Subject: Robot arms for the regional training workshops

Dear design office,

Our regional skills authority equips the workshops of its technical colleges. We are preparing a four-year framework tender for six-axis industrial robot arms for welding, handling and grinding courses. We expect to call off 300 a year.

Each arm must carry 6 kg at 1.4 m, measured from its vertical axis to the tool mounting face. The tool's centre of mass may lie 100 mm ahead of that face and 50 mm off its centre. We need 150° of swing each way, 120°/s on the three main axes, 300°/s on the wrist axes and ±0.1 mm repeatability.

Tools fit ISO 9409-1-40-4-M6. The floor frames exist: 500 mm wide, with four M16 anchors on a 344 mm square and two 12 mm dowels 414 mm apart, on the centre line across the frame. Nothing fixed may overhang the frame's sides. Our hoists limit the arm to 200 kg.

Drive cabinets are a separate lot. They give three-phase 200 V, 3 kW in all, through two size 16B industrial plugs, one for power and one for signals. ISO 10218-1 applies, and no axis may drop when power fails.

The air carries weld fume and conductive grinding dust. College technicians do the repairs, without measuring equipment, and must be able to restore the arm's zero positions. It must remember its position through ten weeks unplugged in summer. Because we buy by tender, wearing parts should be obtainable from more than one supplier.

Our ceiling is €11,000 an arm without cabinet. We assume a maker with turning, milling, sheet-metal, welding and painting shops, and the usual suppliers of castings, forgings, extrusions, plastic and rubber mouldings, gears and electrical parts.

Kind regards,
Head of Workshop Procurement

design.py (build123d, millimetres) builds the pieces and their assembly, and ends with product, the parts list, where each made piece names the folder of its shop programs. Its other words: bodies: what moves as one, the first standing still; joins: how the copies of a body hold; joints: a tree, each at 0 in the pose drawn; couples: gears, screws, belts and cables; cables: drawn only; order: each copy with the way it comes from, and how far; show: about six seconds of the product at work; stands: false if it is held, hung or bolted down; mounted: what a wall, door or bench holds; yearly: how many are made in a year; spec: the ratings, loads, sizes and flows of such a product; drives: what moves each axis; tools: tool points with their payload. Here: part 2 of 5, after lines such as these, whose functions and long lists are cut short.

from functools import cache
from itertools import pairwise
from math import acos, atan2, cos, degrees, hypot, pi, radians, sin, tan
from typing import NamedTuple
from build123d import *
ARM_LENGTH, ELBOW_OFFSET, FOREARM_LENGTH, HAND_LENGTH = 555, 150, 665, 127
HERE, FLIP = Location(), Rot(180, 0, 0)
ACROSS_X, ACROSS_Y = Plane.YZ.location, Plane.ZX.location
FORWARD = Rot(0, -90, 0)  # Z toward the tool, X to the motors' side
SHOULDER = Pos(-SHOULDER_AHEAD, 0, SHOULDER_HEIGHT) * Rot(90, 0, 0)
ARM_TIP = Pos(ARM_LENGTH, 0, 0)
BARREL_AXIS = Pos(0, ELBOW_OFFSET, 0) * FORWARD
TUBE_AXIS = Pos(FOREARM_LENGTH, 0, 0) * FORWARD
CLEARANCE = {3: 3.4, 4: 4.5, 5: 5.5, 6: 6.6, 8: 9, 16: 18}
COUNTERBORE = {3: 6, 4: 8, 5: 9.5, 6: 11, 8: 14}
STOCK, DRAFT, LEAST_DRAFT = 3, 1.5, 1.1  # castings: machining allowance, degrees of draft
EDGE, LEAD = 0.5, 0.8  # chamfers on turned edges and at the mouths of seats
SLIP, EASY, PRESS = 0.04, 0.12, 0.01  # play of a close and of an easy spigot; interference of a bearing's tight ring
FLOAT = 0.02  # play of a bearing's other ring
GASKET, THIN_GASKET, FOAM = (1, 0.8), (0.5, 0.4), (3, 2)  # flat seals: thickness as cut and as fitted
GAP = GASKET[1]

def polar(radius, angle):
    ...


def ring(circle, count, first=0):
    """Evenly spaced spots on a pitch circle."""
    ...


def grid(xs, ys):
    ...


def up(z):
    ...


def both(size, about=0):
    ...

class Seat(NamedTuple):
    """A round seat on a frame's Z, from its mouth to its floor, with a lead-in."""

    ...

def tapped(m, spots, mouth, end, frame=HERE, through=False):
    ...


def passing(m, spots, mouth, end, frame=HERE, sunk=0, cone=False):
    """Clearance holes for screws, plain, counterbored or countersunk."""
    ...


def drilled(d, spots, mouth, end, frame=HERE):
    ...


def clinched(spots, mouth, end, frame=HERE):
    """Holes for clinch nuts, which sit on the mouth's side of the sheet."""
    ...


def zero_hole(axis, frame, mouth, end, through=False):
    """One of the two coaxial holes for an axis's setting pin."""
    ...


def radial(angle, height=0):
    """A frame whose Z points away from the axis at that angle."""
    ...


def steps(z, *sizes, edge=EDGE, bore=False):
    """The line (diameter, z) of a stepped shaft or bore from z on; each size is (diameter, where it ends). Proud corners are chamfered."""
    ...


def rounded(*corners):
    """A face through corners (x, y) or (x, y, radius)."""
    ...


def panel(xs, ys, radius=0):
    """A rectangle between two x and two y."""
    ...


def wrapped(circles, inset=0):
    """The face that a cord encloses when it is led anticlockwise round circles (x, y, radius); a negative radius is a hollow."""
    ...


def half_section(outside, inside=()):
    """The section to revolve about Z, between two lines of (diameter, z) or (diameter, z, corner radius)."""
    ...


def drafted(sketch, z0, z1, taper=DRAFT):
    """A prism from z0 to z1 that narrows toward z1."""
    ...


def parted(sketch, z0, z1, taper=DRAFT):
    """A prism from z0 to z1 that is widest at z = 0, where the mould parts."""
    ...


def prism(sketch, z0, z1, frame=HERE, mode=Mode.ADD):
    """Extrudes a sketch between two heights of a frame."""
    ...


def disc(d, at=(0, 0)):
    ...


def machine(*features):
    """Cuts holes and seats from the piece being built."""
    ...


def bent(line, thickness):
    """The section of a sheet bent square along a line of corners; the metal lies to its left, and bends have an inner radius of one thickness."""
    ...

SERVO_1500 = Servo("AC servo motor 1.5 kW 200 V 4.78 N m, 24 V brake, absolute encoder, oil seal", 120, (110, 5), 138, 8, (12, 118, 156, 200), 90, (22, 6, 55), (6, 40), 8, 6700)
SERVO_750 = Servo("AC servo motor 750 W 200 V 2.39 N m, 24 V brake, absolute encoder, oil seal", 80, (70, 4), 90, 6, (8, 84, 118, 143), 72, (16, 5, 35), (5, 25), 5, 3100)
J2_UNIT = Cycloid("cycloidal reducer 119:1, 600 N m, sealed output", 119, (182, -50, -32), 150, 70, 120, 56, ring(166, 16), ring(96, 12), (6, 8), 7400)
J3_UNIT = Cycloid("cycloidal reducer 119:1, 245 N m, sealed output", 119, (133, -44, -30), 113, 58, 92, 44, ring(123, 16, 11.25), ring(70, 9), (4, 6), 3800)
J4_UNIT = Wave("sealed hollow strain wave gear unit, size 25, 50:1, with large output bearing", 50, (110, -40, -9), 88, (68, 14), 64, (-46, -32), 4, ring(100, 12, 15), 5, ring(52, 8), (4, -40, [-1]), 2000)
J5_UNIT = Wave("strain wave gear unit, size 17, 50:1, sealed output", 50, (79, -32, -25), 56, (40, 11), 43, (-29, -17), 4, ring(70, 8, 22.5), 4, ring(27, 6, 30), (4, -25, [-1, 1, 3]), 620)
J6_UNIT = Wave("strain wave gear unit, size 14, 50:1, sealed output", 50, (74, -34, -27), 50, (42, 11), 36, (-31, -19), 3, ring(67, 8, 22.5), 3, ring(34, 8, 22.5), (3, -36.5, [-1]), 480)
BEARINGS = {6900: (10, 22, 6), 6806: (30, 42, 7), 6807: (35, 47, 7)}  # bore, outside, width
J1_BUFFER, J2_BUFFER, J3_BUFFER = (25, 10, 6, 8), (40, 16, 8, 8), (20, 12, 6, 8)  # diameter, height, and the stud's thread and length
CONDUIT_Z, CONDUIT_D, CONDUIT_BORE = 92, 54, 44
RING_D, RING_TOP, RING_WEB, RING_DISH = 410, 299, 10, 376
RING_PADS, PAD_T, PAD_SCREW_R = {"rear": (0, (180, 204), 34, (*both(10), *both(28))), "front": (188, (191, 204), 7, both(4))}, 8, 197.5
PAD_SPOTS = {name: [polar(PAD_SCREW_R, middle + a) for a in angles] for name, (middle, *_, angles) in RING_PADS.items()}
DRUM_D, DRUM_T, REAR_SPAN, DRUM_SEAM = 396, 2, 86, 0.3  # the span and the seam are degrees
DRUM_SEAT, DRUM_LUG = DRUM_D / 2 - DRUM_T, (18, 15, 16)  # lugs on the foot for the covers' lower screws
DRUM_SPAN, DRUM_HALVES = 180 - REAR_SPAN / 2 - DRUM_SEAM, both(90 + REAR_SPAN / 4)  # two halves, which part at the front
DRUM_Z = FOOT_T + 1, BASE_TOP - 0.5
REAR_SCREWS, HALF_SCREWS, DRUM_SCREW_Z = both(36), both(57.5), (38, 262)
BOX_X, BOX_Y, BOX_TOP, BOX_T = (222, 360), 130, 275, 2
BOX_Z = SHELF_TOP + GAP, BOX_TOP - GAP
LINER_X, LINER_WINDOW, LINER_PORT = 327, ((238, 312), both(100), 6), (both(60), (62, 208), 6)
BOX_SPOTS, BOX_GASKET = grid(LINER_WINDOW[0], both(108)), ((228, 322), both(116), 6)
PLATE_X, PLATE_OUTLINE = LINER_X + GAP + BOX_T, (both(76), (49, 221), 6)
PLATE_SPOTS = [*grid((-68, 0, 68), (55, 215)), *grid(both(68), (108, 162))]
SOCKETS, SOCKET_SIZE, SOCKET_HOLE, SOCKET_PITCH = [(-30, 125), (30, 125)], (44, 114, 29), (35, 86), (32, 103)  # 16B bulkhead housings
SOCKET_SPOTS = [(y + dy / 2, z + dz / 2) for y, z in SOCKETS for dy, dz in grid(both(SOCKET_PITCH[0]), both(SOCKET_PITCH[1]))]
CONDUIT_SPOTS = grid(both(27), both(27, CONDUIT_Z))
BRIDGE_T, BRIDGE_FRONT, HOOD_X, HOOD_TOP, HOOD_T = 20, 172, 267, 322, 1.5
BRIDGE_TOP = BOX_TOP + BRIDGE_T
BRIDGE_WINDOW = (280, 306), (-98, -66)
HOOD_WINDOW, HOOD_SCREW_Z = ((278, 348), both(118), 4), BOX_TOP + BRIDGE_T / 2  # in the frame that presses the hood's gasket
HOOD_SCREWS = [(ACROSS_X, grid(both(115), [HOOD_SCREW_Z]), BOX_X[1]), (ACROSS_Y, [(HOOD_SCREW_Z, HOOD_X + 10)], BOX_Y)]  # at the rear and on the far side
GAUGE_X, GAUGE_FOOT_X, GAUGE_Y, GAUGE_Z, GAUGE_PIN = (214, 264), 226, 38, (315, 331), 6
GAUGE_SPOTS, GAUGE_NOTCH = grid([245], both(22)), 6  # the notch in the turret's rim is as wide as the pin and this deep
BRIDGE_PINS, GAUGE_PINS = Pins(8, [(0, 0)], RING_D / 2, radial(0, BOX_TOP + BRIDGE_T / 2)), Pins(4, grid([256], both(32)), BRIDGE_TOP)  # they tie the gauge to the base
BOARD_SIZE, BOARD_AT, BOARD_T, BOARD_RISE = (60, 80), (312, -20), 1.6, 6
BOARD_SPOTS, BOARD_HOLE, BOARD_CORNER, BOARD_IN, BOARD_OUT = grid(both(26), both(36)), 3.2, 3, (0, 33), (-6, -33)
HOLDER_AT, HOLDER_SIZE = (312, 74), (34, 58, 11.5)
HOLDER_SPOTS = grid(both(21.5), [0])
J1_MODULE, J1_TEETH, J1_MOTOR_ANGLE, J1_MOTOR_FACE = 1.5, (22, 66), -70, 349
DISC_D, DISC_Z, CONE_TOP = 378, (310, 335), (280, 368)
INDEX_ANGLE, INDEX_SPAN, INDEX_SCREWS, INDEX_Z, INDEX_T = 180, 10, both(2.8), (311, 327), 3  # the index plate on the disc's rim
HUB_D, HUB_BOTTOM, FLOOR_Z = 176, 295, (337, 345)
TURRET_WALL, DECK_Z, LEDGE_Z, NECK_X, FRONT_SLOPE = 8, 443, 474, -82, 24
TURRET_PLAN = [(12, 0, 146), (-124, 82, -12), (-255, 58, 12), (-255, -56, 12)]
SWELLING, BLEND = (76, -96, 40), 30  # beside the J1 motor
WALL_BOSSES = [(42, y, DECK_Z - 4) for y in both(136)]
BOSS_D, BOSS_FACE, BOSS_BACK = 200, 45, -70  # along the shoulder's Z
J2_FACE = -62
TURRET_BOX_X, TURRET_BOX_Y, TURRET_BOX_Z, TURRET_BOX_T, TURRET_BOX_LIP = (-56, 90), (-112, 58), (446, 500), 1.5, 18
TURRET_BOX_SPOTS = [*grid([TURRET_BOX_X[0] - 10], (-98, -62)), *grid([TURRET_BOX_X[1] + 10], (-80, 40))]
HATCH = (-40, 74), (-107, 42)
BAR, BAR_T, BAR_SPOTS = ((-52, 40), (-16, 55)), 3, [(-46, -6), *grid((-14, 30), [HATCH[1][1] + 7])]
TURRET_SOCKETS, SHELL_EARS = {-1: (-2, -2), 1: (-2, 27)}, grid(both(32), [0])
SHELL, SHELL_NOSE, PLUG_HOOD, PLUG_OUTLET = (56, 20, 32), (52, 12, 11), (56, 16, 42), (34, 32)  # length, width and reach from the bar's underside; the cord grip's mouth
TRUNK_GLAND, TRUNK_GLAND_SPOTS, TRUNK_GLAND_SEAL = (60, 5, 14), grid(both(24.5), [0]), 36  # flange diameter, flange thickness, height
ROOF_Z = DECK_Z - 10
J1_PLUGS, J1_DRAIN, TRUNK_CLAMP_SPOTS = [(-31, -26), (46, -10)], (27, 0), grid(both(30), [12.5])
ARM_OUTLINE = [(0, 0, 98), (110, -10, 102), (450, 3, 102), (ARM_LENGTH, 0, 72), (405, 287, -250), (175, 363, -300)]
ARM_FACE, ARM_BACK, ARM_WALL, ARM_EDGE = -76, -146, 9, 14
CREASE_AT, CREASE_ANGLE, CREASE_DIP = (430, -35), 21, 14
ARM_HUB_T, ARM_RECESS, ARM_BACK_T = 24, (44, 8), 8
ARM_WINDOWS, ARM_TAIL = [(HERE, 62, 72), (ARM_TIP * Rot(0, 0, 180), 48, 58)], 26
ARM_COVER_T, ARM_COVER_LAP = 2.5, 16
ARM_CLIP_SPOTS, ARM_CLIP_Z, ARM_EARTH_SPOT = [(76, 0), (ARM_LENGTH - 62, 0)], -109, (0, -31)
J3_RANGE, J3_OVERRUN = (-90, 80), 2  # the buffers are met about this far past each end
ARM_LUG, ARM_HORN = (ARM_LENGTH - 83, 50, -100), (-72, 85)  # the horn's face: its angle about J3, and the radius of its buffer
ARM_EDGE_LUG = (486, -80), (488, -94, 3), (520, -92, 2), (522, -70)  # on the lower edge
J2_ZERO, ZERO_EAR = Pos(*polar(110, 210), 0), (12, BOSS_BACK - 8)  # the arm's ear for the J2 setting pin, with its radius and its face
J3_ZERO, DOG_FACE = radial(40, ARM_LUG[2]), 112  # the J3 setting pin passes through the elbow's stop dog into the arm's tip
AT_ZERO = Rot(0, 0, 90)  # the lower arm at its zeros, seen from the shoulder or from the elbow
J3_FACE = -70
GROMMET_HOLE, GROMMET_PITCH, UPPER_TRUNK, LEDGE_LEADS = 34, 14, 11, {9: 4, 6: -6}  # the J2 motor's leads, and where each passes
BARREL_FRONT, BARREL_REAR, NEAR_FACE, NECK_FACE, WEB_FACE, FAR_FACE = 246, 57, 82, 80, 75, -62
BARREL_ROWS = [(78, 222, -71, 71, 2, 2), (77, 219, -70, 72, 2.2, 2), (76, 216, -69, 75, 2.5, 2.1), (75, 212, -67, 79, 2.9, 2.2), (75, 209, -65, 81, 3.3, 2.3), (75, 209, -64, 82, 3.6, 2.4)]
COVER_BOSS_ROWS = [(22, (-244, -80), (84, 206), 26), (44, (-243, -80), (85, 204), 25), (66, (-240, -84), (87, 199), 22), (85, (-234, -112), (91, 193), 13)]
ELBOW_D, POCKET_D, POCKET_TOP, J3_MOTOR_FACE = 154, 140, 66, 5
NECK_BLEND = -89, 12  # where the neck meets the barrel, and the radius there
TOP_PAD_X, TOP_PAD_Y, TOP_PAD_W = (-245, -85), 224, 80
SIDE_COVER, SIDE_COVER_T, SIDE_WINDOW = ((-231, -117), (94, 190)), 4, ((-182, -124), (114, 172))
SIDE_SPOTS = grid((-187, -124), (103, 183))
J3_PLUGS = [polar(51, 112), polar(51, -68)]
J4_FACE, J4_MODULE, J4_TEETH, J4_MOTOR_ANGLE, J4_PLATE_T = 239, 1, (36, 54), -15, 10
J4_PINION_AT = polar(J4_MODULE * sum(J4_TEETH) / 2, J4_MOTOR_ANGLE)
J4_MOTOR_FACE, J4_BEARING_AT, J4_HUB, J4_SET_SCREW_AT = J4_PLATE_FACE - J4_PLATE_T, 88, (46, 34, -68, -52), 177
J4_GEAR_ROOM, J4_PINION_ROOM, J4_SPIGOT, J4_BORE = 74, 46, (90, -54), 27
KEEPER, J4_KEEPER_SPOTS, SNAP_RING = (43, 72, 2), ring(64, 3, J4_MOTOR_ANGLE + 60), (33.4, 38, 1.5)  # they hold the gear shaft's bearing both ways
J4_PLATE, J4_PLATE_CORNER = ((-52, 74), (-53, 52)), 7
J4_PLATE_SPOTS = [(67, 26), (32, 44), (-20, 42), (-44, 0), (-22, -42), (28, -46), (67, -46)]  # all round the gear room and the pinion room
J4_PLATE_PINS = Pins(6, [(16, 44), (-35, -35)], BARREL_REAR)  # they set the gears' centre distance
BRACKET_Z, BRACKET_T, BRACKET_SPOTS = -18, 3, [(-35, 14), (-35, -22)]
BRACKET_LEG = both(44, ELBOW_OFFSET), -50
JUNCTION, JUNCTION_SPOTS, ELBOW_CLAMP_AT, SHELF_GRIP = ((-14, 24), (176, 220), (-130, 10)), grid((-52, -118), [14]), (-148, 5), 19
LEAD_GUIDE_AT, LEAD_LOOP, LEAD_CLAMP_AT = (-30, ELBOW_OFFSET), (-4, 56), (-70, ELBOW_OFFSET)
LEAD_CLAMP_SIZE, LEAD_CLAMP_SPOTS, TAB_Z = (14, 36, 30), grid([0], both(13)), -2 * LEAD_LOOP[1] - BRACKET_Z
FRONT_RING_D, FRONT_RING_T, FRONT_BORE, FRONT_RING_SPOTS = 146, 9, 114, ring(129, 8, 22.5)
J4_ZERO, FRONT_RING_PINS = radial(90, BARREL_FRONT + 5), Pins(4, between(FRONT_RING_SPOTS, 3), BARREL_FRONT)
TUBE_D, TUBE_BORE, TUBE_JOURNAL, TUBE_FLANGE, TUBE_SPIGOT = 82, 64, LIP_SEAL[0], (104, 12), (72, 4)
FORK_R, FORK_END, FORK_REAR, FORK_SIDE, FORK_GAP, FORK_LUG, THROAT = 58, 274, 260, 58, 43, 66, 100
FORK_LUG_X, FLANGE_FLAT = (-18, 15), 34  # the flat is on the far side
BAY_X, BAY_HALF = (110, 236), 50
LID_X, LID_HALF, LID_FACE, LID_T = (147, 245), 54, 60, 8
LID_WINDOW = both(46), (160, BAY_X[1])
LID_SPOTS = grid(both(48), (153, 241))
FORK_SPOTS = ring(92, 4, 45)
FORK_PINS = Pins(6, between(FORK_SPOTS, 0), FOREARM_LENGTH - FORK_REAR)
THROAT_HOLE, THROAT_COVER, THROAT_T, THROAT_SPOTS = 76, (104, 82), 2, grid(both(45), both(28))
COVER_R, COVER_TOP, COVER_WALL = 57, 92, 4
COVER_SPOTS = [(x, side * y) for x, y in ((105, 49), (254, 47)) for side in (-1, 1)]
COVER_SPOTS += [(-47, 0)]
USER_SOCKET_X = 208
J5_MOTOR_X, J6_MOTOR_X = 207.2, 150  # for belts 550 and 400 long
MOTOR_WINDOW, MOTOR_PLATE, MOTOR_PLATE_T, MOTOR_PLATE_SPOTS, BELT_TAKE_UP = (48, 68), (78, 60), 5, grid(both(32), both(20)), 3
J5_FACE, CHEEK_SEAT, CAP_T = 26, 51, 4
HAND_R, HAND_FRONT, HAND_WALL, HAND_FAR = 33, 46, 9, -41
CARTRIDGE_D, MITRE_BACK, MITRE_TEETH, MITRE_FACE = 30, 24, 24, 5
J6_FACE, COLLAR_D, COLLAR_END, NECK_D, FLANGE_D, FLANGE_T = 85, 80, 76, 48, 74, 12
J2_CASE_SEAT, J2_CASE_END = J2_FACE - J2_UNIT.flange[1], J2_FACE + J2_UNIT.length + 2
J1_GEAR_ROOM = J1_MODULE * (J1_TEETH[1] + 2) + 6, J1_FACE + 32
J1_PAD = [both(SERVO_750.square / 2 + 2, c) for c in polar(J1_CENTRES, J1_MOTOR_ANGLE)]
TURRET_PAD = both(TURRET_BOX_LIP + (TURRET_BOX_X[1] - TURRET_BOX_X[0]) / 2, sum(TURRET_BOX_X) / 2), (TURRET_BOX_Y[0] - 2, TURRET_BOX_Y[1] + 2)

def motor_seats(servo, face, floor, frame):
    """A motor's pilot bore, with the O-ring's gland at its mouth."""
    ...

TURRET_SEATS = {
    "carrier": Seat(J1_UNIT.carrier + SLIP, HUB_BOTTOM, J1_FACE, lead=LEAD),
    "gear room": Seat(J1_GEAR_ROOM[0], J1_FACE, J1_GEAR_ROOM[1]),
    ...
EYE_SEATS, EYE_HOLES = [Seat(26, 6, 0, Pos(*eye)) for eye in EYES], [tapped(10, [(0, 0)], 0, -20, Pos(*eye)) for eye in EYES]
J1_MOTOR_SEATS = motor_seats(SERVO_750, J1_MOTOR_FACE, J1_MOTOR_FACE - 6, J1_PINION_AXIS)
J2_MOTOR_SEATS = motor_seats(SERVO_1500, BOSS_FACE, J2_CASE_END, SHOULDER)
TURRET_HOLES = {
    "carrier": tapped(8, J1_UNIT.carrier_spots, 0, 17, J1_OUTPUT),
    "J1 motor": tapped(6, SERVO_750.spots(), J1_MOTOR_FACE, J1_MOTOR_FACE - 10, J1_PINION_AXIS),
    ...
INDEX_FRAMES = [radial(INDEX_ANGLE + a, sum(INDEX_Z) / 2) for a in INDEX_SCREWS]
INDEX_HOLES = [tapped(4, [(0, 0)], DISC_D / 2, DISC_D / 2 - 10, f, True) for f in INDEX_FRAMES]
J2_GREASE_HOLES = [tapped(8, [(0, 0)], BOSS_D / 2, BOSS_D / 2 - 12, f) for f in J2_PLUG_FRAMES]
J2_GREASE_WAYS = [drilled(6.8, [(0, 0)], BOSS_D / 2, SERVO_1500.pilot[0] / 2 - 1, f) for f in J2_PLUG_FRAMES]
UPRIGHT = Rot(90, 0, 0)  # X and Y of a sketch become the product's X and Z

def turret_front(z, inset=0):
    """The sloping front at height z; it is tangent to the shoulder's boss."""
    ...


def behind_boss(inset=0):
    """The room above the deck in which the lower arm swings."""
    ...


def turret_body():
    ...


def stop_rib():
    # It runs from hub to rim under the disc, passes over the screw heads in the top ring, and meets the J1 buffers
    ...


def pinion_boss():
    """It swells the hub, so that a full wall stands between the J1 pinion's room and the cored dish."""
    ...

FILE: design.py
@cache
def turret_cores():
    """The room in the body with the pad round its hatch, the dish under the disc, and the shoulder's bore."""
    low, floor, roof, ledge = DISC_Z[1], CONE_TOP[1] - 2, ROOF_Z, LEDGE_Z - 9
    inner = rounded(
        turret_front(low, TURRET_WALL + 2), (NECK_X, low), (NECK_X, floor), (200, floor), (200, roof), (NECK_X - 9, roof, 10), (NECK_X - 9, ledge, 5), (*turret_front(ledge, TURRET_WALL + 2), 5),
    )
    with BuildPart() as room:
        prism(inner, -150, 150, UPRIGHT)
        prism(wrapped(TURRET_PLAN, TURRET_WALL), low - 1, ledge + 1, mode=Mode.INTERSECT)
        add(behind_boss(TURRET_WALL), mode=Mode.SUBTRACT)
        # The swelling and the front corners are cored out to an even wall; their floor follows the cone down
        prism(disc(2 * (SWELLING[2] - TURRET_WALL), SWELLING[:2]), low, roof)
        revolve(half_section([(DISC_D, low), (CONE_TOP[0] + 6, floor)]), Axis.Z, mode=Mode.SUBTRACT)
        fillet(room.faces().filter_by(GeomType.CONE).edges().sort_by(Axis.X)[0], 8)
        revolve(half_section([(234, FLOOR_Z[1], 4), (246, floor + 1)]), Axis.Z)
        prism(panel(*HATCH, 10), roof - 1, TURRET_BOX_Z[0] + 1)
        prism(panel(*[(a - 1, b + 1) for a, b in TURRET_PAD]), TURRET_BOX_Z[0], TURRET_BOX_Z[0] + 30)
        add(drafted(panel(*[(a + 2, b - 2) for a, b in J1_PAD], 10), FLOOR_Z[1] - 1, J1_MOTOR_FACE + STOCK), mode=Mode.SUBTRACT)
        add([drafted(disc(30, (x, y)), roof + 1, z - 32) for x, y, z in WALL_BOSSES], mode=Mode.SUBTRACT)
    rim, hub = DISC_Z[0] - STOCK, HUB_BOTTOM - STOCK
    with BuildPart() as dish:
        skin = [(DISC_D + 30, rim), (DISC_D - 16, rim), (DISC_D - 18, DISC_Z[1] - 8, 4), (CONE_TOP[0] + 2, CONE_TOP[1] - 10, 4), (262, CONE_TOP[1] - 10, 4), (246, FLOOR_Z[0], 4), (HUB_D + 4, FLOOR_Z[0], 5)]
        pocket = [(HUB_D, hub), (J1_GEAR_ROOM[0] - 2 * STOCK, hub), (J1_GEAR_ROOM[0] - 2 * STOCK - 2, J1_GEAR_ROOM[1] - STOCK, 3), (0, J1_GEAR_ROOM[1] - STOCK)]
        revolve(half_section([(DISC_D + 30, hub - 25), *skin, *pocket[:-1]], [(0, hub - 25), pocket[-1]]), Axis.Z)
        add([stop_rib(), pinion_boss()], mode=Mode.SUBTRACT)
    with BuildPart() as bore:
        line = steps(BOSS_BACK - 25, (J2_UNIT.flange[0] - 4, J2_CASE_SEAT - STOCK), (J2_UNIT.body - 6, J2_CASE_END - STOCK), (SERVO_1500.pilot[0] - 6, BOSS_FACE + 28), edge=0)
        revolve(half_section(line), Axis.Z)
    return room.part, dish.part, SHOULDER * bore.part


def make_turret():
    with BuildPart() as turret:
        add(turret_body())
        add(turret_cores(), mode=Mode.SUBTRACT)
        revolve(half_section([(DISC_D + 10, rim := DISC_Z[0] - 5), (DISC_D + 10, DISC_Z[1] + 1)], [(DISC_D - 22, rim), (DISC_D - 22, DISC_Z[0]), (DISC_D, DISC_Z[0]), (DISC_D, DISC_Z[1] + 1)]), Axis.Z, mode=Mode.SUBTRACT)
        prism(disc(HUB_D + 10), HUB_BOTTOM - 5, HUB_BOTTOM, mode=Mode.SUBTRACT)
        prism(panel(*J1_PAD, 10), J1_MOTOR_FACE, J1_MOTOR_FACE + 5, mode=Mode.SUBTRACT)
        with BuildSketch(Plane.XY.offset(DISC_Z[0])):  # a forked setting gauge, laid over the gauge pin, drops into this notch only at J1's zero
            with Locations((DISC_D / 2, 0)):
                SlotOverall(2 * GAUGE_NOTCH, GAUGE_PIN)
        extrude(amount=DISC_Z[1] + 1 - DISC_Z[0], mode=Mode.SUBTRACT)
        machine(*TURRET_SEATS.values(), *EYE_SEATS, *J1_MOTOR_SEATS, *J2_MOTOR_SEATS, *TURRET_HOLES.values(), *EYE_HOLES, *INDEX_HOLES, *J2_GREASE_HOLES, *J2_GREASE_WAYS)
    return turret.part


# ---------------------------------------------------------------- lower arm

ARM_HUBS = [(J2_UNIT, HERE, J2_FACE), (J3_UNIT, ARM_TIP, J3_FACE)]
ARM_RIM, HORN = ARM_BACK - STOCK, ARM_TIP * Rot(0, 0, ARM_HORN[0])
ARM_STOP = Pos(*ARM_LUG) * Rot(-90, 0, 0)
HORN_STOP = HORN * up(ARM_RIM) * Rot(DRAFT - 90, 0, 0) * Pos(ARM_HORN[1], ARM_RIM - ARM_LUG[2], 0)  # on the face as cast


def arm_window(k, wider=0):
    _, radius, tail = ARM_WINDOWS[k]
    return wrapped([(0, 0, radius), (tail, 0, ARM_TAIL)], -wider)


def arm_spots(k):
    """The screws of a window's cover."""
    _, radius, tail = ARM_WINDOWS[k]
    return [*ring(2 * radius + ARM_COVER_LAP, 6)[1:], *((tail + x, y) for x, y in (polar(ARM_TAIL + ARM_COVER_LAP / 2, a) for a in both(40)))]


ARM_SEATS = {
    "hubs": [Seat(unit.carrier + 24, face + 10, face + 5, frame) for unit, frame, face in ARM_HUBS],
    "carriers": [Seat(unit.carrier + SLIP, face + 5, face, frame, LEAD) for unit, frame, face in ARM_HUBS],
    "screw faces": [Seat(unit.carrier - 2, face - ARM_HUB_T - 5, face - ARM_HUB_T, frame) for unit, frame, face in ARM_HUBS],
    "clips": [Seat(22, ARM_CLIP_Z - 5, ARM_CLIP_Z, Pos(x, y, 0)) for x, y in ARM_CLIP_SPOTS],
    "stop": [Seat(34, STOCK + 2, 0, ARM_STOP)],
}
ARM_HOLES = {
    "carriers": [passing(8, unit.carrier_spots, face, face - ARM_HUB_T, frame) for unit, frame, face in ARM_HUBS],
    "tooling": [drilled(9, [(0, 0)], face - ARM_HUB_T + ARM_RECESS[1], face + 5 + STOCK, frame) for _, frame, face in ARM_HUBS],
    "pins": [unit.output_pins().holes(1, frame * up(face) * FLIP) for unit, frame, face in ARM_HUBS],
    "covers": [tapped(5, arm_spots(k), ARM_BACK, ARM_BACK + ARM_BACK_T, frame, True) for k, (frame, _, _) in enumerate(ARM_WINDOWS)],
    "clips": [tapped(5, ARM_CLIP_SPOTS, ARM_CLIP_Z, ARM_CLIP_Z + 11)],
    "earth": [tapped(4, [ARM_EARTH_SPOT], J2_FACE - ARM_HUB_T, J2_FACE - ARM_HUB_T + 9)],
    "stops": [tapped(J3_BUFFER[2], [(0, 0)], 0, -10, stop) for stop in (ARM_STOP, HORN_STOP)],
    "zero": [zero_hole(2, J2_ZERO, ARM_BACK, ZERO_EAR[1], True), zero_hole(3, ARM_TIP * J3_ZERO, ARM_OUTLINE[3][2], ARM_OUTLINE[3][2] - 15)],
}


def above_arm_face(inset):
    """All that lies before the arm's face, which sinks toward a slanting crease near the elbow."""
    z = ARM_FACE - inset
    line = rounded((-650, z), (-300, z, 3000), (0, z - CREASE_DIP, 60), (95, z, 100), (300, z), (300, 0), (-650, 0))
    with BuildPart() as block:
        prism(line, -400, 400, Pos(*CREASE_AT, 0) * Rot(0, 0, CREASE_ANGLE) * UPRIGHT)
    return block.part


@cache
def arm_cores():
    """The arm's hollow, with its two windows."""
    with BuildPart() as hollow:
        add(drafted(wrapped(ARM_OUTLINE, ARM_WALL + 0.5), ARM_BACK + ARM_BACK_T, ARM_FACE, 2))
        add(above_arm_face(ARM_WALL), mode=Mode.SUBTRACT)
        fillet([e for e in hollow.edges() if e.bounding_box().min.Z > ARM_BACK + 20 and len(rising(hollow, e)) == 1], 5)
        fillet(hollow.edges().group_by(Axis.Z)[0], 3)
        for k, (frame, _, _) in enumerate(ARM_WINDOWS):
            prism(arm_window(k), ARM_RIM - 1, ARM_BACK + ARM_BACK_T + 1, frame)
        for unit, frame, face in ARM_HUBS:
            add(frame * drafted(disc(unit.carrier - 4), ARM_FACE, face - ARM_HUB_T - STOCK, 3), mode=Mode.SUBTRACT)
            add(frame * drafted(disc(ARM_RECESS[0]), face - ARM_HUB_T - STOCK - 1, face - ARM_HUB_T + ARM_RECESS[1], 10))
        add([drafted(disc(21, spot), ARM_FACE, ARM_CLIP_Z - STOCK, 2) for spot in ARM_CLIP_SPOTS], mode=Mode.SUBTRACT)
        prism(disc(18), ARM_OUTLINE[3][2] - 22, ARM_OUTLINE[3][2], ARM_TIP * J3_ZERO, Mode.SUBTRACT)
    return (hollow.part,)


@cache
def arm_body():
    tip, ear = ARM_HORN[1] + J3_BUFFER[0] / 2 + 3, J2_ZERO.position
    with BuildPart() as body:
        add(drafted(wrapped(ARM_OUTLINE), ARM_RIM, ARM_FACE + 5, 2))
        add(above_arm_face(0), mode=Mode.SUBTRACT)
        fillet([e for e in body.edges() if e.bounding_box().min.Z > ARM_BACK + 20 and len(rising(body, e)) == 1], ARM_EDGE)
        for unit, frame, face in ARM_HUBS:
            add(frame * drafted(disc(unit.carrier + 20), ARM_FACE - 12, face + 5 + STOCK, 3))
        add(drafted(panel(both(13, ARM_LUG[0]), (20, ARM_LUG[1] + STOCK + 1), 3), ARM_RIM, ARM_LUG[2] + 13))  # J3's stop downward
        add(HORN * drafted(rounded((64, -34), (tip, -18, 4), (tip, 0, 2), (64, 0)), ARM_RIM, ARM_LUG[2] + 12))  # J3's stop upward
        add(drafted(rounded(*ARM_EDGE_LUG), ARM_RIM, ARM_LUG[2]))
        add(drafted(wrapped([(ear.X, ear.Y, ZERO_EAR[0]), (0.8 * ear.X, 0.8 * ear.Y, ZERO_EAR[0] + 3)]), ARM_RIM, ZERO_EAR[1]))
    return body.part


def rising(builder, edge):
    """The steep faces that meet at an edge."""
    return [f for f in builder.faces() if abs(f.normal_at().Z) < 0.5 and any(edge.is_same(e) for e in f.edges())]


def make_lower_arm():
    with BuildPart() as arm:
        add(arm_body())
        add(arm_cores(), mode=Mode.SUBTRACT)
        split(bisect_by=Plane.XY.offset(ARM_BACK), keep=Keep.TOP)
        machine(*sum(ARM_SEATS.values(), []), *sum(ARM_HOLES.values(), []))
    return arm.part


# ---------------------------------------------------------------- elbow housing

J3_CASE_SEAT, J3_CASE_END = J3_FACE - J3_UNIT.flange[1], J3_FACE + J3_UNIT.length + 2
J4_CASE_SEAT, J4_PINION_AXIS = J4_FACE + J4_UNIT.flange[1], BARREL_AXIS * Pos(*J4_PINION_AT, 0)
REAR_FACE = (-75, WEB_FACE - 0.5), (J4_PLATE[1][0] - 2, 70)
MOTOR_ROOM_FLOOR = 92
ELBOW_SEATS = {
    "skirt": Seat(J3_UNIT.flange[0] + 3, FAR_FACE - 1, J3_CASE_SEAT),
    "case": Seat(J3_UNIT.body + SLIP, J3_CASE_SEAT, J3_CASE_END, lead=LEAD),
    "motor face": Seat(116, J3_MOTOR_FACE + STOCK + 1, J3_MOTOR_FACE),
    "front": Seat(FRONT_BORE, BARREL_FRONT, J4_CASE_SEAT, BARREL_AXIS, LEAD),
    "J4 unit": Seat(J4_SPIGOT[0] + SLIP, J4_CASE_SEAT, J4_CASE_SEAT - 16, BARREL_AXIS, LEAD),
    "gear room": Seat(J4_GEAR_ROOM, BARREL_REAR, J4_BEARING_AT, BARREL_AXIS),
    "pinion room": Seat(J4_PINION_ROOM, BARREL_REAR, J4_BEARING_AT, J4_PINION_AXIS),
    "bearing": Seat(BEARINGS[6807][1] + FLOAT, J4_BEARING_AT, J4_BEARING_AT + BEARINGS[6807][2], BARREL_AXIS, EDGE),
    "bulkhead": Seat(43, J4_BEARING_AT + BEARINGS[6807][2], J4_BEARING_AT + 13, BARREL_AXIS),
}
J3_MOTOR_SEATS = motor_seats(SERVO_750, J3_MOTOR_FACE, J3_CASE_END, HERE)
ELBOW_HOLES = {
    "case": tapped(5, J3_UNIT.case_spots, J3_CASE_SEAT, J3_CASE_SEAT + 13),
    "motor": tapped(6, SERVO_750.spots(), J3_MOTOR_FACE, J3_MOTOR_FACE - 9.5),
    "grease": tapped(8, J3_PLUGS, J3_MOTOR_FACE, J3_CASE_END, through=True),
    "side cover": tapped(4, SIDE_SPOTS, NEAR_FACE, NEAR_FACE - 10),
    "J4 unit": tapped(4, J4_UNIT.case_spots, J4_CASE_SEAT, J4_CASE_SEAT - 10, BARREL_AXIS),
    "front ring": tapped(5, FRONT_RING_SPOTS, BARREL_FRONT, BARREL_FRONT - 11, BARREL_AXIS),
    "plate": tapped(5, J4_PLATE_SPOTS, BARREL_REAR, BARREL_REAR + 13, BARREL_AXIS),
    "keepers": tapped(3, J4_KEEPER_SPOTS, J4_BEARING_AT, J4_BEARING_AT + 8, BARREL_AXIS),
    "top pad": tapped(6, grid(both(30), both(30, -140)), TOP_PAD_Y, TOP_PAD_Y - 8, ACROSS_Y),  # accessory pad
    "J3 pin": J3_UNIT.case_pins().holes(-1, up(J3_FACE) * FLIP),
    "J4 pin": J4_UNIT.case_pins().holes(-1, BARREL_AXIS * up(J4_FACE)),
    "plate pins": J4_PLATE_PINS.holes(1, BARREL_AXIS),
    "J3 zero": zero_hole(3, AT_ZERO * J3_ZERO, DOG_FACE, ARM_OUTLINE[3][2] + 3, True),
    "ring pin": FRONT_RING_PINS.holes(-1, BARREL_AXIS),
}


def barrel_section(x, bottom, top, far, near, *fullness):
    """A closed outline across the barrel; both halves lean in from the parting at z = 0."""
    middle, half, edges = (bottom + top) / 2, (top - bottom) / 2, []
    for high, n in zip((near, far), fullness):
        lean, points = abs(high) * tan(radians(DRAFT)), []
        for c, s in (polar(1, 15 * k) for k in range(13)):
            reach = (abs(c) ** n + abs(s) ** n) ** (-1 / n)
            points.append((x, middle + (half - lean * s * reach) * c * reach, round(high * s * reach, 6)))
        edges.append(Edge.make_spline(points, [Vector(0, -lean, way * high) for way in (1, -1)]))
    return Face(Wire(edges))


def stop_dog():
    # The rib toward the far side that meets both of the arm's buffers, each with a face that lies flat on it
    down, rise = Rot(0, 0, 90 - J3_RANGE[1] - J3_OVERRUN), Rot(0, 0, 90 - J3_RANGE[0] + J3_OVERRUN + ARM_HORN[0])
    height = J3_BUFFER[1] + ARM_LUG[2] * tan(radians(DRAFT))
    corners = [*(down * Pos(x, ARM_LUG[1] + height) for x in (-90, -58)), *(rise * Pos(x, height) for x in both(J3_BUFFER[0] / 2 + 1, ARM_HORN[1] + 1))]
    corners += [AT_ZERO * J3_ZERO * Pos(x, 0, DOG_FACE) for x in both(11)]
    return drafted(rounded(*[(c.position.X, c.position.Y, 3) for c in corners]), 0, ARM_LUG[2] - 12)


def neck_blend():
    """The blend between the neck's front and the barrel's belly; it runs out toward both sides."""
    (x, radius), (bottom, top, *_) = NECK_BLEND, BARREL_ROWS[-2]
    axis = Axis((0, (bottom + top) / 2, 0), (1, 0, 0))
    section = rounded((x - 14, bottom + 1), (x, bottom + 0.5, radius), (x + 3, bottom - 13), (x + 8, bottom - 13), (x + 8, bottom + 8), (x - 14, bottom + 8))
    with BuildPart() as blend:
        revolve(section.rotate(axis, -48), axis, 96)
    return blend.part


@cache
def elbow_body():
    front, rear, radius = -BARREL_FRONT - STOCK - 1.5, -BARREL_REAR + STOCK + 1.5, ELBOW_D / 2
    with BuildSketch() as outline:
        Circle(radius)
        add(rounded(polar(radius, 190), (-100, 140, 4), (-62, 140, 4), (12, 88, 8), (35, 86, 6), (48, 76, 6), (60, 76, 3), polar(radius, 15)))
    with BuildPart() as neck:
        add(parted(outline.sketch, FAR_FACE, NECK_FACE, LEAST_DRAFT))
    with BuildSketch() as pocket:
        Circle(POCKET_D / 2)
        add(rounded(polar(POCKET_D / 2, 190), (-82, POCKET_TOP, 14), ((POCKET_D**2 / 4 - POCKET_TOP**2) ** 0.5, POCKET_TOP), (0, 0)))
    with BuildPart() as body:
        loft([barrel_section(front + (rear - front) * k / (len(BARREL_ROWS) - 1), *row) for k, row in enumerate(BARREL_ROWS)])
        add(parted(panel((front + 0.1, rear - 0.1), (0, 2 * ELBOW_OFFSET)), *both(NEAR_FACE + 5), LEAST_DRAFT), mode=Mode.INTERSECT)
        loft([up(z) * panel(xs, ys, corner) for z, xs, ys, corner in COVER_BOSS_ROWS])
        add([neck.part, neck_blend()])
        add(parted(panel(TOP_PAD_X, (200, TOP_PAD_Y + STOCK + 1), 2), *both(TOP_PAD_W / 2)))
        add(stop_dog())
        add(drafted(pocket.sketch, NECK_FACE + 1, J3_MOTOR_FACE - 1, 2), mode=Mode.SUBTRACT)
        add(drafted(disc(114), J3_MOTOR_FACE - 2, J3_MOTOR_FACE + STOCK, 10))
    return body.part


@cache
def elbow_cores():
    """The barrel's inside with its side window and the J4 motor's room, and the J3 bore."""
    with BuildPart() as barrel:
        wall = J4_BEARING_AT - STOCK, J4_BEARING_AT + 12
        line = [(J4_GEAR_ROOM - 2 * STOCK, BARREL_REAR - 25), (J4_GEAR_ROOM - 2 * STOCK, wall[0], 3), (36, wall[0]), (36, wall[1]), (104, wall[1], 8), (112, J4_CASE_SEAT - 15, 5), (84, J4_CASE_SEAT - 15), (84, J4_CASE_SEAT + STOCK)]
        revolve(BARREL_AXIS * half_section([*line, (FRONT_BORE - 6, J4_CASE_SEAT + STOCK, 3), (FRONT_BORE - 6, BARREL_FRONT + 30)]), Axis((0, ELBOW_OFFSET, 0), (1, 0, 0)))
        prism(panel(*SIDE_WINDOW, 10), 20, NEAR_FACE + 25)
        rear = -BARREL_REAR + STOCK - 0.5
        prism(rounded((rear, MOTOR_ROOM_FLOOR, 4), (46, 80), (46, 190), (rear, 190)), FAR_FACE - 5, WEB_FACE)
    with BuildPart() as bore:
        line = steps(FAR_FACE - 25, (J3_UNIT.flange[0] - 3, J3_CASE_SEAT - STOCK), (J3_UNIT.body - 6, J3_CASE_END - STOCK), (SERVO_750.pilot[0] - 6, J3_MOTOR_FACE + 25), edge=0)
        revolve(half_section(line), Axis.Z)
    return barrel.part, bore.part


def make_elbow_housing():
    with BuildPart() as housing:
        add(elbow_body())
        add(elbow_cores(), mode=Mode.SUBTRACT)
        split(bisect_by=Plane.YZ.offset(-BARREL_FRONT), keep=Keep.TOP)
        prism(panel(*REAR_FACE, 10), BARREL_REAR - 6, BARREL_REAR, BARREL_AXIS, Mode.SUBTRACT)
        prism(panel(*[(a - 15, b + 15) for a, b in SIDE_COVER]), NEAR_FACE, NEAR_FACE + 5, mode=Mode.SUBTRACT)
        prism(panel(both(TOP_PAD_W), (-BARREL_FRONT - 5, 0)), TOP_PAD_Y, TOP_PAD_Y + 6, ACROSS_Y, Mode.SUBTRACT)
        machine(*ELBOW_SEATS.values(), *J3_MOTOR_SEATS, *ELBOW_HOLES.values())
    return housing.part


# ---------------------------------------------------------------- wrist fork, its covers and the tilting housing

SIDES = {1: J5_MOTOR_X, -1: J6_MOTOR_X}

FORK_SEATS = {
    **{("flange", s): Seat(J5_UNIT.flange[0] + 1, s * FORK_SIDE, s * CHEEK_SEAT) for s in SIDES},
    **{("cheek", s): Seat(J5_UNIT.body + SLIP, s * CHEEK_SEAT, s * FORK_GAP, lead=EDGE) for s in SIDES},
    "spigot": Seat(TUBE_SPIGOT[0], FORK_REAR, FORK_REAR - TUBE_SPIGOT[1] - 1, ACROSS_X, LEAD),
}
FORK_HOLES = {
    **{("unit", s): tapped(4, J5_UNIT.case_spots, s * CHEEK_SEAT, s * FORK_GAP, through=True) for s in SIDES},
    **{("cover", s): tapped(4, COVER_SPOTS, s * FORK_SIDE, s * (FORK_SIDE - 10)) for s in SIDES},
    **{("plate", s): tapped(4, MOTOR_PLATE_SPOTS, s * FORK_SIDE, s * (FORK_SIDE - 11), Pos(x, 0, 0)) for s, x in SIDES.items()},
    **{("lid", s): tapped(4, LID_SPOTS, s * LID_FACE, s * (LID_FACE - 9), ACROSS_Y) for s in SIDES},
    "tube": passing(6, FORK_SPOTS, FORK_REAR, BAY_X[1], ACROSS_X),
    "throat": tapped(4, THROAT_SPOTS, THROAT, BAY_X[0] + 3, ACROSS_X, True),
    "J5 pin": J5_UNIT.case_pins().holes(1, up(J5_FACE) * FLIP, CHEEK_SEAT - FORK_GAP),
    "tube pin": FORK_PINS.holes(1, TUBE_AXIS),
}


def wrist_outline(radius):
    """The side view that the fork and its covers share."""
    end = FORK_END - FORK_R + radius
    return wrapped([(0, 0, radius), (end - 22, 22 - radius, 22), (end - 22, radius - 22, 22)])


def motor_window(x):
    return panel(both(MOTOR_WINDOW[0] / 2, x), both(MOTOR_WINDOW[1] / 2), 6)


@cache
def fork_body():
    side = FORK_SIDE + STOCK + 1
    with BuildSketch() as outline:
        add(wrist_outline(FORK_R))
        add(rounded((LID_X[0] - 1, -LID_FACE - STOCK, 2), (LID_X[1] + 3, -LID_FACE - STOCK, 2), (LID_X[1] + 3, LID_FACE + STOCK, 2), (LID_X[0] - 1, LID_FACE + STOCK, 2)))
        add(rounded((-20, 40), (-13, -68, 2), (11, -68, 2), *[(x, FORK_LUG + STOCK, 2) for x in reversed(FORK_LUG_X)]))  # lugs over and under J5
    plan = panel(both(side), (-FORK_R - 5, FORK_END - 0.2))
    with BuildPart() as body:
        prism(outline.sketch, -side - 1, side + 1)
        add(ACROSS_Y * parted(plan, -72, 72, LEAST_DRAFT), mode=Mode.INTERSECT)
    return body.part


@cache
def fork_cores():
    """The motor bay and the gap between the cheeks, with prints through both lid windows and the rear wall."""
    with BuildPart() as bay:
        prism(panel((BAY_X[0], BAY_X[1] - STOCK), both(BAY_HALF)), *both(BAY_HALF))
        fillet(bay.edges(), 10)
        prism(panel(*[(a + STOCK, b - STOCK - 0.5) for a, b in LID_WINDOW], 8), *both(LID_FACE + 25), ACROSS_Y)
        prism(panel(both(THROAT_HOLE / 2), both(THROAT_HOLE / 2), 3), THROAT - 1, BAY_X[0] + 5, ACROSS_X)
        prism(panel(both(FORK_GAP), (-FORK_R - 20, THROAT), 2), *both(FORK_R + 20), ACROSS_Y)
        prism(disc(TUBE_BORE - 6), BAY_X[1] - 10, FORK_END, ACROSS_X)
        prism(panel(both(TUBE_FLANGE[0] / 2 - 2), (FORK_REAR + STOCK, FORK_END + 25), 3), *both(FORK_R + 10), ACROSS_Y)
    return (bay.part,)


def make_wrist_fork():
    with BuildPart() as fork:
        add(fork_body())
        add(fork_cores(), mode=Mode.SUBTRACT)
        prism(panel((-FORK_R - 5, FORK_END + 5), both(FORK_SIDE + 20)), *both(FORK_SIDE), mode=Mode.INTERSECT)
        prism(panel(both(TUBE_FLANGE[0] / 2 + 1), (FORK_REAR, FORK_END + 10)), *both(FORK_R + 20), ACROSS_Y, Mode.SUBTRACT)
        prism(panel(*LID_WINDOW, 8), *both(LID_FACE + 5), ACROSS_Y, Mode.SUBTRACT)
        split(bisect_by=Plane.ZX.offset(FORK_LUG), keep=Keep.BOTTOM)
        for s, x in SIDES.items():
            prism(panel(both(FORK_SIDE + 1), both(60, sum(LID_X) / 2)), s * LID_FACE, s * (LID_FACE + 5), ACROSS_Y, Mode.SUBTRACT)
            prism(motor_window(x), s * (BAY_HALF - 4), s * FORK_SIDE, mode=Mode.SUBTRACT)
        machine(*FORK_SEATS.values(), *FORK_HOLES.values())
    return fork.part


COVER_RIM = FORK_SIDE - 2
COVER_HOLES = passing(4, COVER_SPOTS, COVER_TOP, FORK_SIDE, sunk=COVER_TOP - FORK_SIDE - 22)


@cache
def cover_body():
    with BuildPart() as body:
        add(drafted(wrist_outline(COVER_R), COVER_RIM, COVER_TOP, 2))
        fillet(body.edges().group_by(Axis.Z)[-1], 5)
    return body.part


@cache
def cover_cores():
    with BuildPart() as hollow:
        add(drafted(wrist_outline(COVER_R - COVER_WALL), COVER_RIM - 1, COVER_TOP - COVER_WALL, 2))
        fillet(hollow.edges().group_by(Axis.Z)[-1], 4)
        add([drafted(disc(14, spot), COVER_TOP, COVER_RIM - 2, 2) for spot in COVER_SPOTS], mode=Mode.SUBTRACT)
    return (hollow.part,)


def make_wrist_cover():
    with BuildPart() as cover:
        add(cover_body())
        add(cover_cores(), mode=Mode.SUBTRACT)
        split(bisect_by=Plane.XY.offset(FORK_SIDE), keep=Keep.TOP)
        machine(COVER_HOLES)
    return cover.part


HAND_BEARING = HAND_FAR + 1, HAND_FAR + 1 + BEARINGS[6806][2]
HAND_NEAR_FACE = Seat(2 * HAND_R + 2, COLLAR_D / 2 + 2, J5_FACE + 3)
HAND_SEATS = {
    "relief": Seat(J5_UNIT.body + 3, COLLAR_D / 2 + 2, J5_FACE + 1.5),
    "output": Seat(J5_UNIT.output[0] + SLIP, J5_FACE + 1.5, J5_FACE, lead=0.3),
    "far face": Seat(2 * HAND_R + 4, HAND_FAR - 5, HAND_FAR),
    "bearing": Seat(BEARINGS[6806][1] - PRESS, HAND_FAR, HAND_BEARING[1], lead=EDGE),
    "gear room": Seat(38, HAND_BEARING[1], J5_FACE - HAND_WALL),
    "cartridge": Seat(CARTRIDGE_D + SLIP, HAND_FRONT, 8, FORWARD, EDGE),
}
HAND_HOLES = {
    "output": passing(4, J5_UNIT.output_spots, J5_FACE, J5_FACE - HAND_WALL),
    "collar": tapped(3, J6_UNIT.case_spots, HAND_FRONT, HAND_FRONT - 8, FORWARD),
    "output pins": J5_UNIT.output_pins().holes(1, up(J5_FACE) * FLIP, HAND_WALL),
    "J6 pin": J6_UNIT.case_pins()._replace(z=HAND_FRONT - J6_FACE).holes(-1, FORWARD * up(J6_FACE)),
}
HAND_PLUG_FRAMES = [radial(0), radial(-90)]  # the mitre room's inlet and outlet
HAND_GREASE_HOLES = [tapped(8, [(0, 0)], HAND_R, 18, frame, True) for frame in HAND_PLUG_FRAMES]


@cache
def hand_body():
    with BuildPart() as body:
        revolve(half_section([(2 * HAND_R - 2, HAND_FAR - STOCK, 2), (2 * HAND_R, 0), (2 * HAND_R - 1.5, HAND_NEAR_FACE.floor + STOCK, 2)]), Axis.Z)
        cone = [(2 * HAND_R - 14, 0), (COLLAR_D - 2, HAND_FRONT - 15, 6), (COLLAR_D - 1, HAND_FRONT + 2, 1), (0, HAND_FRONT + 4.5)]
        revolve(FORWARD * half_section(cone), Axis.X)
    return body.part


@cache
def hand_cores():
    """The gear room and the cartridge's bore."""
    with BuildPart() as rooms:
        revolve(half_section([(HAND_SEATS["gear room"].d - 5, HAND_FAR - 25), (HAND_SEATS["gear room"].d - 5, HAND_SEATS["gear room"].floor - STOCK, 3)]), Axis.Z)
        prism(disc(CARTRIDGE_D - 5), 0, HAND_FRONT + 25, FORWARD)
    return (rooms.part,)


def make_tilting_housing():
    with BuildPart() as housing:
        add(hand_body())
        add(hand_cores(), mode=Mode.SUBTRACT)
        split(bisect_by=Plane.YZ.offset(-HAND_FRONT), keep=Keep.TOP)
        machine(HAND_NEAR_FACE, *HAND_SEATS.values(), *HAND_HOLES.values(), *HAND_GREASE_HOLES)
    return housing.part


# ================================================================ sheet and plate


def sector(radii, angles):
    """A piece of a ring, between two angles from +X."""
    with BuildSketch() as sketch:
        with BuildLine():
            arcs = [ThreePointArc(*(polar(r, a) for a in (angles[0], sum(angles) / 2, angles[1]))) for r in radii]
            for end in (0, 1):
                Line(arcs[0] @ end, arcs[1] @ end)
        make_face()
    return sketch.sketch


def plate(outline, z0, z1, *features):
    """A flat piece with its holes."""
    with BuildPart() as flat:
        prism(outline, z0, z1)
        machine(*features)
    return flat.part


def gasket(outline, window, face, side, *holes, sheet=GASKET):
    # A flat seal on that side of a face, drawn as thick as it is cut
    cut, fitted = sheet
    with BuildPart() as seal:
        prism(outline, *both(cut / 2, face + side * fitted / 2))
        prism(window, *both(2 * cut, face), mode=Mode.SUBTRACT)
        machine(*[drilled(d, spots, *both(2 * cut, face)) for d, spots in holes])
    return seal.part


def drum_shell(span, angles):
    """A rolled shell about +X, with its screw holes."""
    with BuildPart() as shell:
        prism(sector((DRUM_SEAT, DRUM_D / 2), both(span / 2)), *DRUM_Z)
        machine(*[passing(4, [(0, 0)], DRUM_D / 2 + 1, DRUM_SEAT - 1, radial(a, z)) for a, z in grid(angles, DRUM_SCREW_Z)])
    return shell.part


def make_drum_cover():
    return drum_shell(DRUM_SPAN, HALF_SCREWS)


def make_rear_cover():
    with BuildPart() as cover:
        add(drum_shell(REAR_SPAN, REAR_SCREWS))
        prism(disc(CONDUIT_D + 3), 0, DRUM_D, radial(0, CONDUIT_Z), Mode.SUBTRACT)
    return cover.part


def make_index_plate():
    rim = DISC_D / 2
    with BuildPart() as index:
        prism(sector((rim, rim + INDEX_T), both(INDEX_SPAN / 2, INDEX_ANGLE)), *INDEX_Z)
        machine(*[passing(4, [(0, 0)], rim + INDEX_T + 1, rim - 1, f) for f in INDEX_FRAMES])
    return index.part


def pad_holes(name):
    return passing(4, PAD_SPOTS[name], RING_TOP + PAD_T, RING_TOP, cone=True)


def ring_pad(name):
    middle, radii, half, _ = RING_PADS[name]
    return plate(sector(radii, both(half, middle)), RING_TOP, RING_TOP + PAD_T, pad_holes(name))


def make_rear_pad():
    return ring_pad("rear")


def make_front_pad():
    return ring_pad("front")


BOX_NUTS = clinched(CONDUIT_SPOTS, BOX_X[0], BOX_X[0] + BOX_T, ACROSS_X)
LINER_NUTS, PLATE_NUTS = clinched(PLATE_SPOTS, LINER_X - BOX_T, LINER_X, ACROSS_X), clinched(SOCKET_SPOTS, PLATE_X - BOX_T, PLATE_X)


def make_connector_box():
    front, rear = BOX_X
    with BuildPart() as box:
        prism(bent([(rear, BOX_Y), (front, BOX_Y), (front, -BOX_Y), (rear, -BOX_Y)], BOX_T), *BOX_Z)
        machine(drilled(CONDUIT_D + 1, [(0, CONDUIT_Z)], front, front + BOX_T, ACROSS_X), BOX_NUTS)
    return box.part


def make_box_liner():
    front, half, (floor, roof) = BOX_X[0] + BOX_T, BOX_Y - BOX_T, BOX_Z
    with BuildPart() as liner:
        prism(bent([(front, floor), (LINER_X, floor), (LINER_X, roof), (front, roof)], BOX_T), *both(half), UPRIGHT)
        fillet(liner.edges().filter_by(Axis.Z).group_by(Axis.X)[0], BOX_T)
        prism(panel(*LINER_WINDOW), floor, roof, mode=Mode.SUBTRACT)
        prism(panel(*LINER_PORT), LINER_X - BOX_T, LINER_X, ACROSS_X, Mode.SUBTRACT)
        machine(passing(4, BOX_SPOTS, roof, floor), LINER_NUTS)
    return liner.part


def make_box_gasket():
    return gasket(panel(*BOX_GASKET), panel(*LINER_WINDOW), 0, 1, (CLEARANCE[4], BOX_SPOTS))


def socket_hole(y, z):
    return panel(both(SOCKET_HOLE[0] / 2, y), both(SOCKET_HOLE[1] / 2, z), 2)


def make_connector_plate():
    faces = PLATE_X - BOX_T, PLATE_X
    with BuildPart() as connector_plate:
        add(plate(panel(*PLATE_OUTLINE), *faces, passing(4, PLATE_SPOTS, *faces), PLATE_NUTS))
        for at in SOCKETS:
            prism(socket_hole(*at), *faces, mode=Mode.SUBTRACT)
    return connector_plate.part


def make_plate_gasket():
    return gasket(panel(*PLATE_OUTLINE), panel(*LINER_PORT), LINER_X, 1, (CLEARANCE[4], PLATE_SPOTS))


def moved(spots, by):
    return [(x + by[0], y + by[1]) for x, y in spots]


BRIDGE_HOLES = [
    tapped(4, BOX_SPOTS, BOX_TOP, BOX_TOP + 11),
    tapped(3, [*moved(BOARD_SPOTS, BOARD_AT), *moved(HOLDER_SPOTS, HOLDER_AT)], BRIDGE_TOP, BRIDGE_TOP - 8),
    tapped(6, GAUGE_SPOTS, BRIDGE_TOP, BRIDGE_TOP - 12),
    *[tapped(4, spots, face - HOOD_T, face - HOOD_T - 10, frame) for frame, spots, face in HOOD_SCREWS],
    BRIDGE_PINS.holes(1), GAUGE_PINS.holes(-1),
]


def bridge_outline():
    """It closes the box and hugs the top ring; its rear is narrower, to take the hood."""
    step, far, near, rear = HOOD_X - 0.5, BOX_Y - HOOD_T, HOOD_T + 0.8 - BOX_Y, BOX_X[1] - HOOD_T
    with BuildSketch() as outline:
        add(rounded((BRIDGE_FRONT, BOX_Y, 3), (step, BOX_Y), (step, far), (rear, far, 2), (rear, near, 2), (step, near), (step, -BOX_Y), (BRIDGE_FRONT, -BOX_Y, 3)))
        Circle(RING_D / 2 + 1, mode=Mode.SUBTRACT)
        add(panel(*BRIDGE_WINDOW, 6), mode=Mode.SUBTRACT)
    return outline.sketch


def make_bridge():
    return plate(bridge_outline(), BOX_TOP, BRIDGE_TOP, *BRIDGE_HOLES)


def pan(line, ys, bottom, thickness):
    """A box bent from one sheet: the line is its section along X, and two more sides close it."""
    (near, far), top, bend = ys, max(z for _, z in line), 2 * thickness
    front, rear = sorted(x for x, z in line if z == top)
    with BuildPart() as box:
        prism(bent(line, thickness), -far + thickness + 0.5, -near - thickness - 0.5, UPRIGHT)
        for side in ((near, near + bend), (far - bend, far)):
            prism(panel((front, rear), side), top - bend, top, mode=Mode.SUBTRACT)
        prism(bent([(far, bottom), (far, top), (near, top), (near, bottom)], thickness), front + bend, rear - bend, ACROSS_X)
        for side in ((near, near + thickness), (far - thickness, far)):
            prism(panel((front, rear), side), bottom, top - bend)
    return box.part


HOOD_LINE = [(BOX_X[1], BOX_TOP + 0.5), (BOX_X[1], HOOD_TOP), (HOOD_X, HOOD_TOP), (HOOD_X, BRIDGE_TOP + 0.3)]


def make_hood():
    # Its corners are welded shut and dressed; the beads aren't drawn
    with BuildPart() as hood:
        add(pan(HOOD_LINE, both(BOX_Y), BOX_TOP + 0.5, HOOD_T))
        machine(*[passing(4, spots, face, face - HOOD_T, frame) for frame, spots, face in HOOD_SCREWS])
    return hood.part


def inside_hood(inset, radius):
    return panel((HOOD_X + inset, BOX_X[1] - inset), both(BOX_Y - inset), radius)


def make_hood_frame():
    faces = BRIDGE_TOP + FOAM[1], BRIDGE_TOP + FOAM[1] + BOX_T
    with BuildPart() as frame:
        prism(inside_hood(HOOD_T, 0.5), *faces)
        prism(panel(*HOOD_WINDOW), *faces, mode=Mode.SUBTRACT)
    return frame.part


def make_hood_gasket():
    return gasket(inside_hood(HOOD_T + 2.5, 3), panel(*HOOD_WINDOW), BRIDGE_TOP, 1, sheet=FOAM)


TURRET_BOX_FOOT = TURRET_BOX_Z[0] + FOAM[1]


def make_turret_box():
    # The slits at its corners are filled with seam sealer, which isn't drawn
    (front, rear), top, lip = TURRET_BOX_X, TURRET_BOX_Z[1], TURRET_BOX_FOOT + TURRET_BOX_T
    with BuildPart() as box:
        line = [(rear + TURRET_BOX_LIP, lip), (rear, lip), (rear, top), (front, top), (front, lip), (front - TURRET_BOX_LIP, lip)]
        add(pan(line, TURRET_BOX_Y, TURRET_BOX_FOOT, TURRET_BOX_T))
        machine(passing(4, TURRET_BOX_SPOTS, lip, TURRET_BOX_FOOT))
    return box.part


def make_turret_gasket():
    window = panel(*[(a + 2.5, b - 2.5) for a, b in (TURRET_BOX_X, TURRET_BOX_Y)], 3)
    return gasket(panel(*TURRET_PAD, 3), window, TURRET_BOX_Z[0], 1, (CLEARANCE[4], TURRET_BOX_SPOTS), sheet=FOAM)


def centred(length, width, radius):
    return panel(both(length / 2), both(width / 2), radius)


SHELL_SPOTS = [spot for at in TURRET_SOCKETS.values() for spot in moved(SHELL_EARS, at)]


def make_connector_bar():
    """The trunk clamp's screws are reached through its two large holes."""
    faces = TURRET_BOX_Z[0], TURRET_BOX_Z[0] + BAR_T
    with BuildSketch() as outline:
        add(panel(*BAR, 3))
        with Locations(*TURRET_SOCKETS.values()):
            RectangleRounded(SHELL_NOSE[0] + 0.5, SHELL_NOSE[1] + 0.5, 1, mode=Mode.SUBTRACT)
    return plate(outline.sketch, *faces, passing(4, BAR_SPOTS, *faces), passing(3, SHELL_SPOTS, *faces), drilled(COUNTERBORE[5], TRUNK_CLAMP_SPOTS, *faces))


ARM_COVER_Z = ARM_BACK - GAP - ARM_COVER_T, ARM_BACK - GAP
ARM_COVER_NUTS = clinched(TRUNK_GLAND_SPOTS, *reversed(ARM_COVER_Z))


def arm_cover(k):
    return plate(arm_window(k, ARM_COVER_LAP), *ARM_COVER_Z, passing(5, arm_spots(k), *ARM_COVER_Z), drilled(GROMMET_HOLE, [(0, 0)], *ARM_COVER_Z), ARM_COVER_NUTS)


def arm_gasket(k):
    return gasket(arm_window(k, ARM_COVER_LAP), arm_window(k), ARM_BACK, -1, (CLEARANCE[5], arm_spots(k)))


def make_arm_cover():
    return arm_cover(0)


def make_small_arm_cover():
    return arm_cover(1)


def make_arm_gasket():
    return arm_gasket(0)


def make_small_arm_gasket():
    return arm_gasket(1)


SIDE_COVER_HOLES = passing(4, SIDE_SPOTS, NEAR_FACE + SIDE_COVER_T, NEAR_FACE, cone=True)


def make_side_cover():
    return plate(panel(*SIDE_COVER, 10), NEAR_FACE, NEAR_FACE + SIDE_COVER_T, SIDE_COVER_HOLES)


def make_side_gasket():
    return gasket(panel(*SIDE_COVER, 10), panel(*SIDE_WINDOW, 10), NEAR_FACE, 1, (CLEARANCE[4], SIDE_SPOTS))


BRACKET_HOLES = passing(4, moved(LEAD_CLAMP_SPOTS, LEAD_GUIDE_AT), BRACKET_Z - BRACKET_T, BRACKET_Z)
BRACKET_NUTS = [
    clinched([*JUNCTION_SPOTS, ELBOW_CLAMP_AT], JUNCTION[1][0] - BRACKET_T, JUNCTION[1][0], ACROSS_Y),
    clinched(moved(LEAD_CLAMP_SPOTS, LEAD_CLAMP_AT), TAB_Z + BRACKET_T, TAB_Z),
]


def bracket_web():
    """The flat side of the elbow bracket, between its bends; its rear edge is hollowed for the leads' loop."""
    root, (low, high) = -J4_MOTOR_FACE + 2 * BRACKET_T, BRACKET_LEG[0]
    (front, rear), (shelf, top), _ = JUNCTION
    bend, relief = shelf - 2 * BRACKET_T, BRACKET_T + 1
    return rounded(
        (root, low), (root + 4, low), (40, low - 10, 4), (rear - 6, ELBOW_OFFSET, 20), (rear, bend - relief), (rear, bend), (front, bend), (front, bend - relief),
        (front - relief, bend - relief), (front - relief, top - 12, 2), (root + 3, top - 12, 2), (root + 3, high), (root, high),
    )


def make_elbow_bracket():
    ((low, high), toe), (xs, (shelf, _), _) = BRACKET_LEG, JUNCTION
    heel, tab, tip, half = -J4_MOTOR_FACE, TAB_Z + BRACKET_T, LEAD_CLAMP_AT[0] - 10, LEAD_CLAMP_SIZE[1] / 2 + 3
    with BuildPart() as bracket:
        prism(bent([(heel + 3 * BRACKET_T, BRACKET_Z), (heel, BRACKET_Z), (heel, tab), (tip, tab)], BRACKET_T), -high, -low, UPRIGHT)
        for side in ((low, ELBOW_OFFSET - half), (ELBOW_OFFSET + half, high)):
            prism(panel((tip, 0), side), TAB_Z, toe, mode=Mode.SUBTRACT)
        prism(bracket_web(), BRACKET_Z - BRACKET_T, BRACKET_Z)
        prism(bent([(shelf, ELBOW_CLAMP_AT[0] - 8), (shelf, BRACKET_Z), (shelf - 3 * BRACKET_T, BRACKET_Z)], BRACKET_T), *xs, ACROSS_X)
        machine(passing(5, BRACKET_SPOTS, J4_MOTOR_FACE - BRACKET_T, J4_MOTOR_FACE, BARREL_AXIS), BRACKET_HOLES, *BRACKET_NUTS)
    return bracket.part


LID_HOLES = passing(4, LID_SPOTS, LID_FACE + LID_T, LID_FACE, cone=True)
USER_SOCKET_HOLE = tapped(12, [(0, USER_SOCKET_X)], LID_FACE + LID_T, LID_FACE, through=True)


def lid_outline():
    return panel(both(LID_HALF), LID_X, 3)


def make_top_lid():
    return plate(lid_outline(), LID_FACE, LID_FACE + LID_T, LID_HOLES, USER_SOCKET_HOLE)
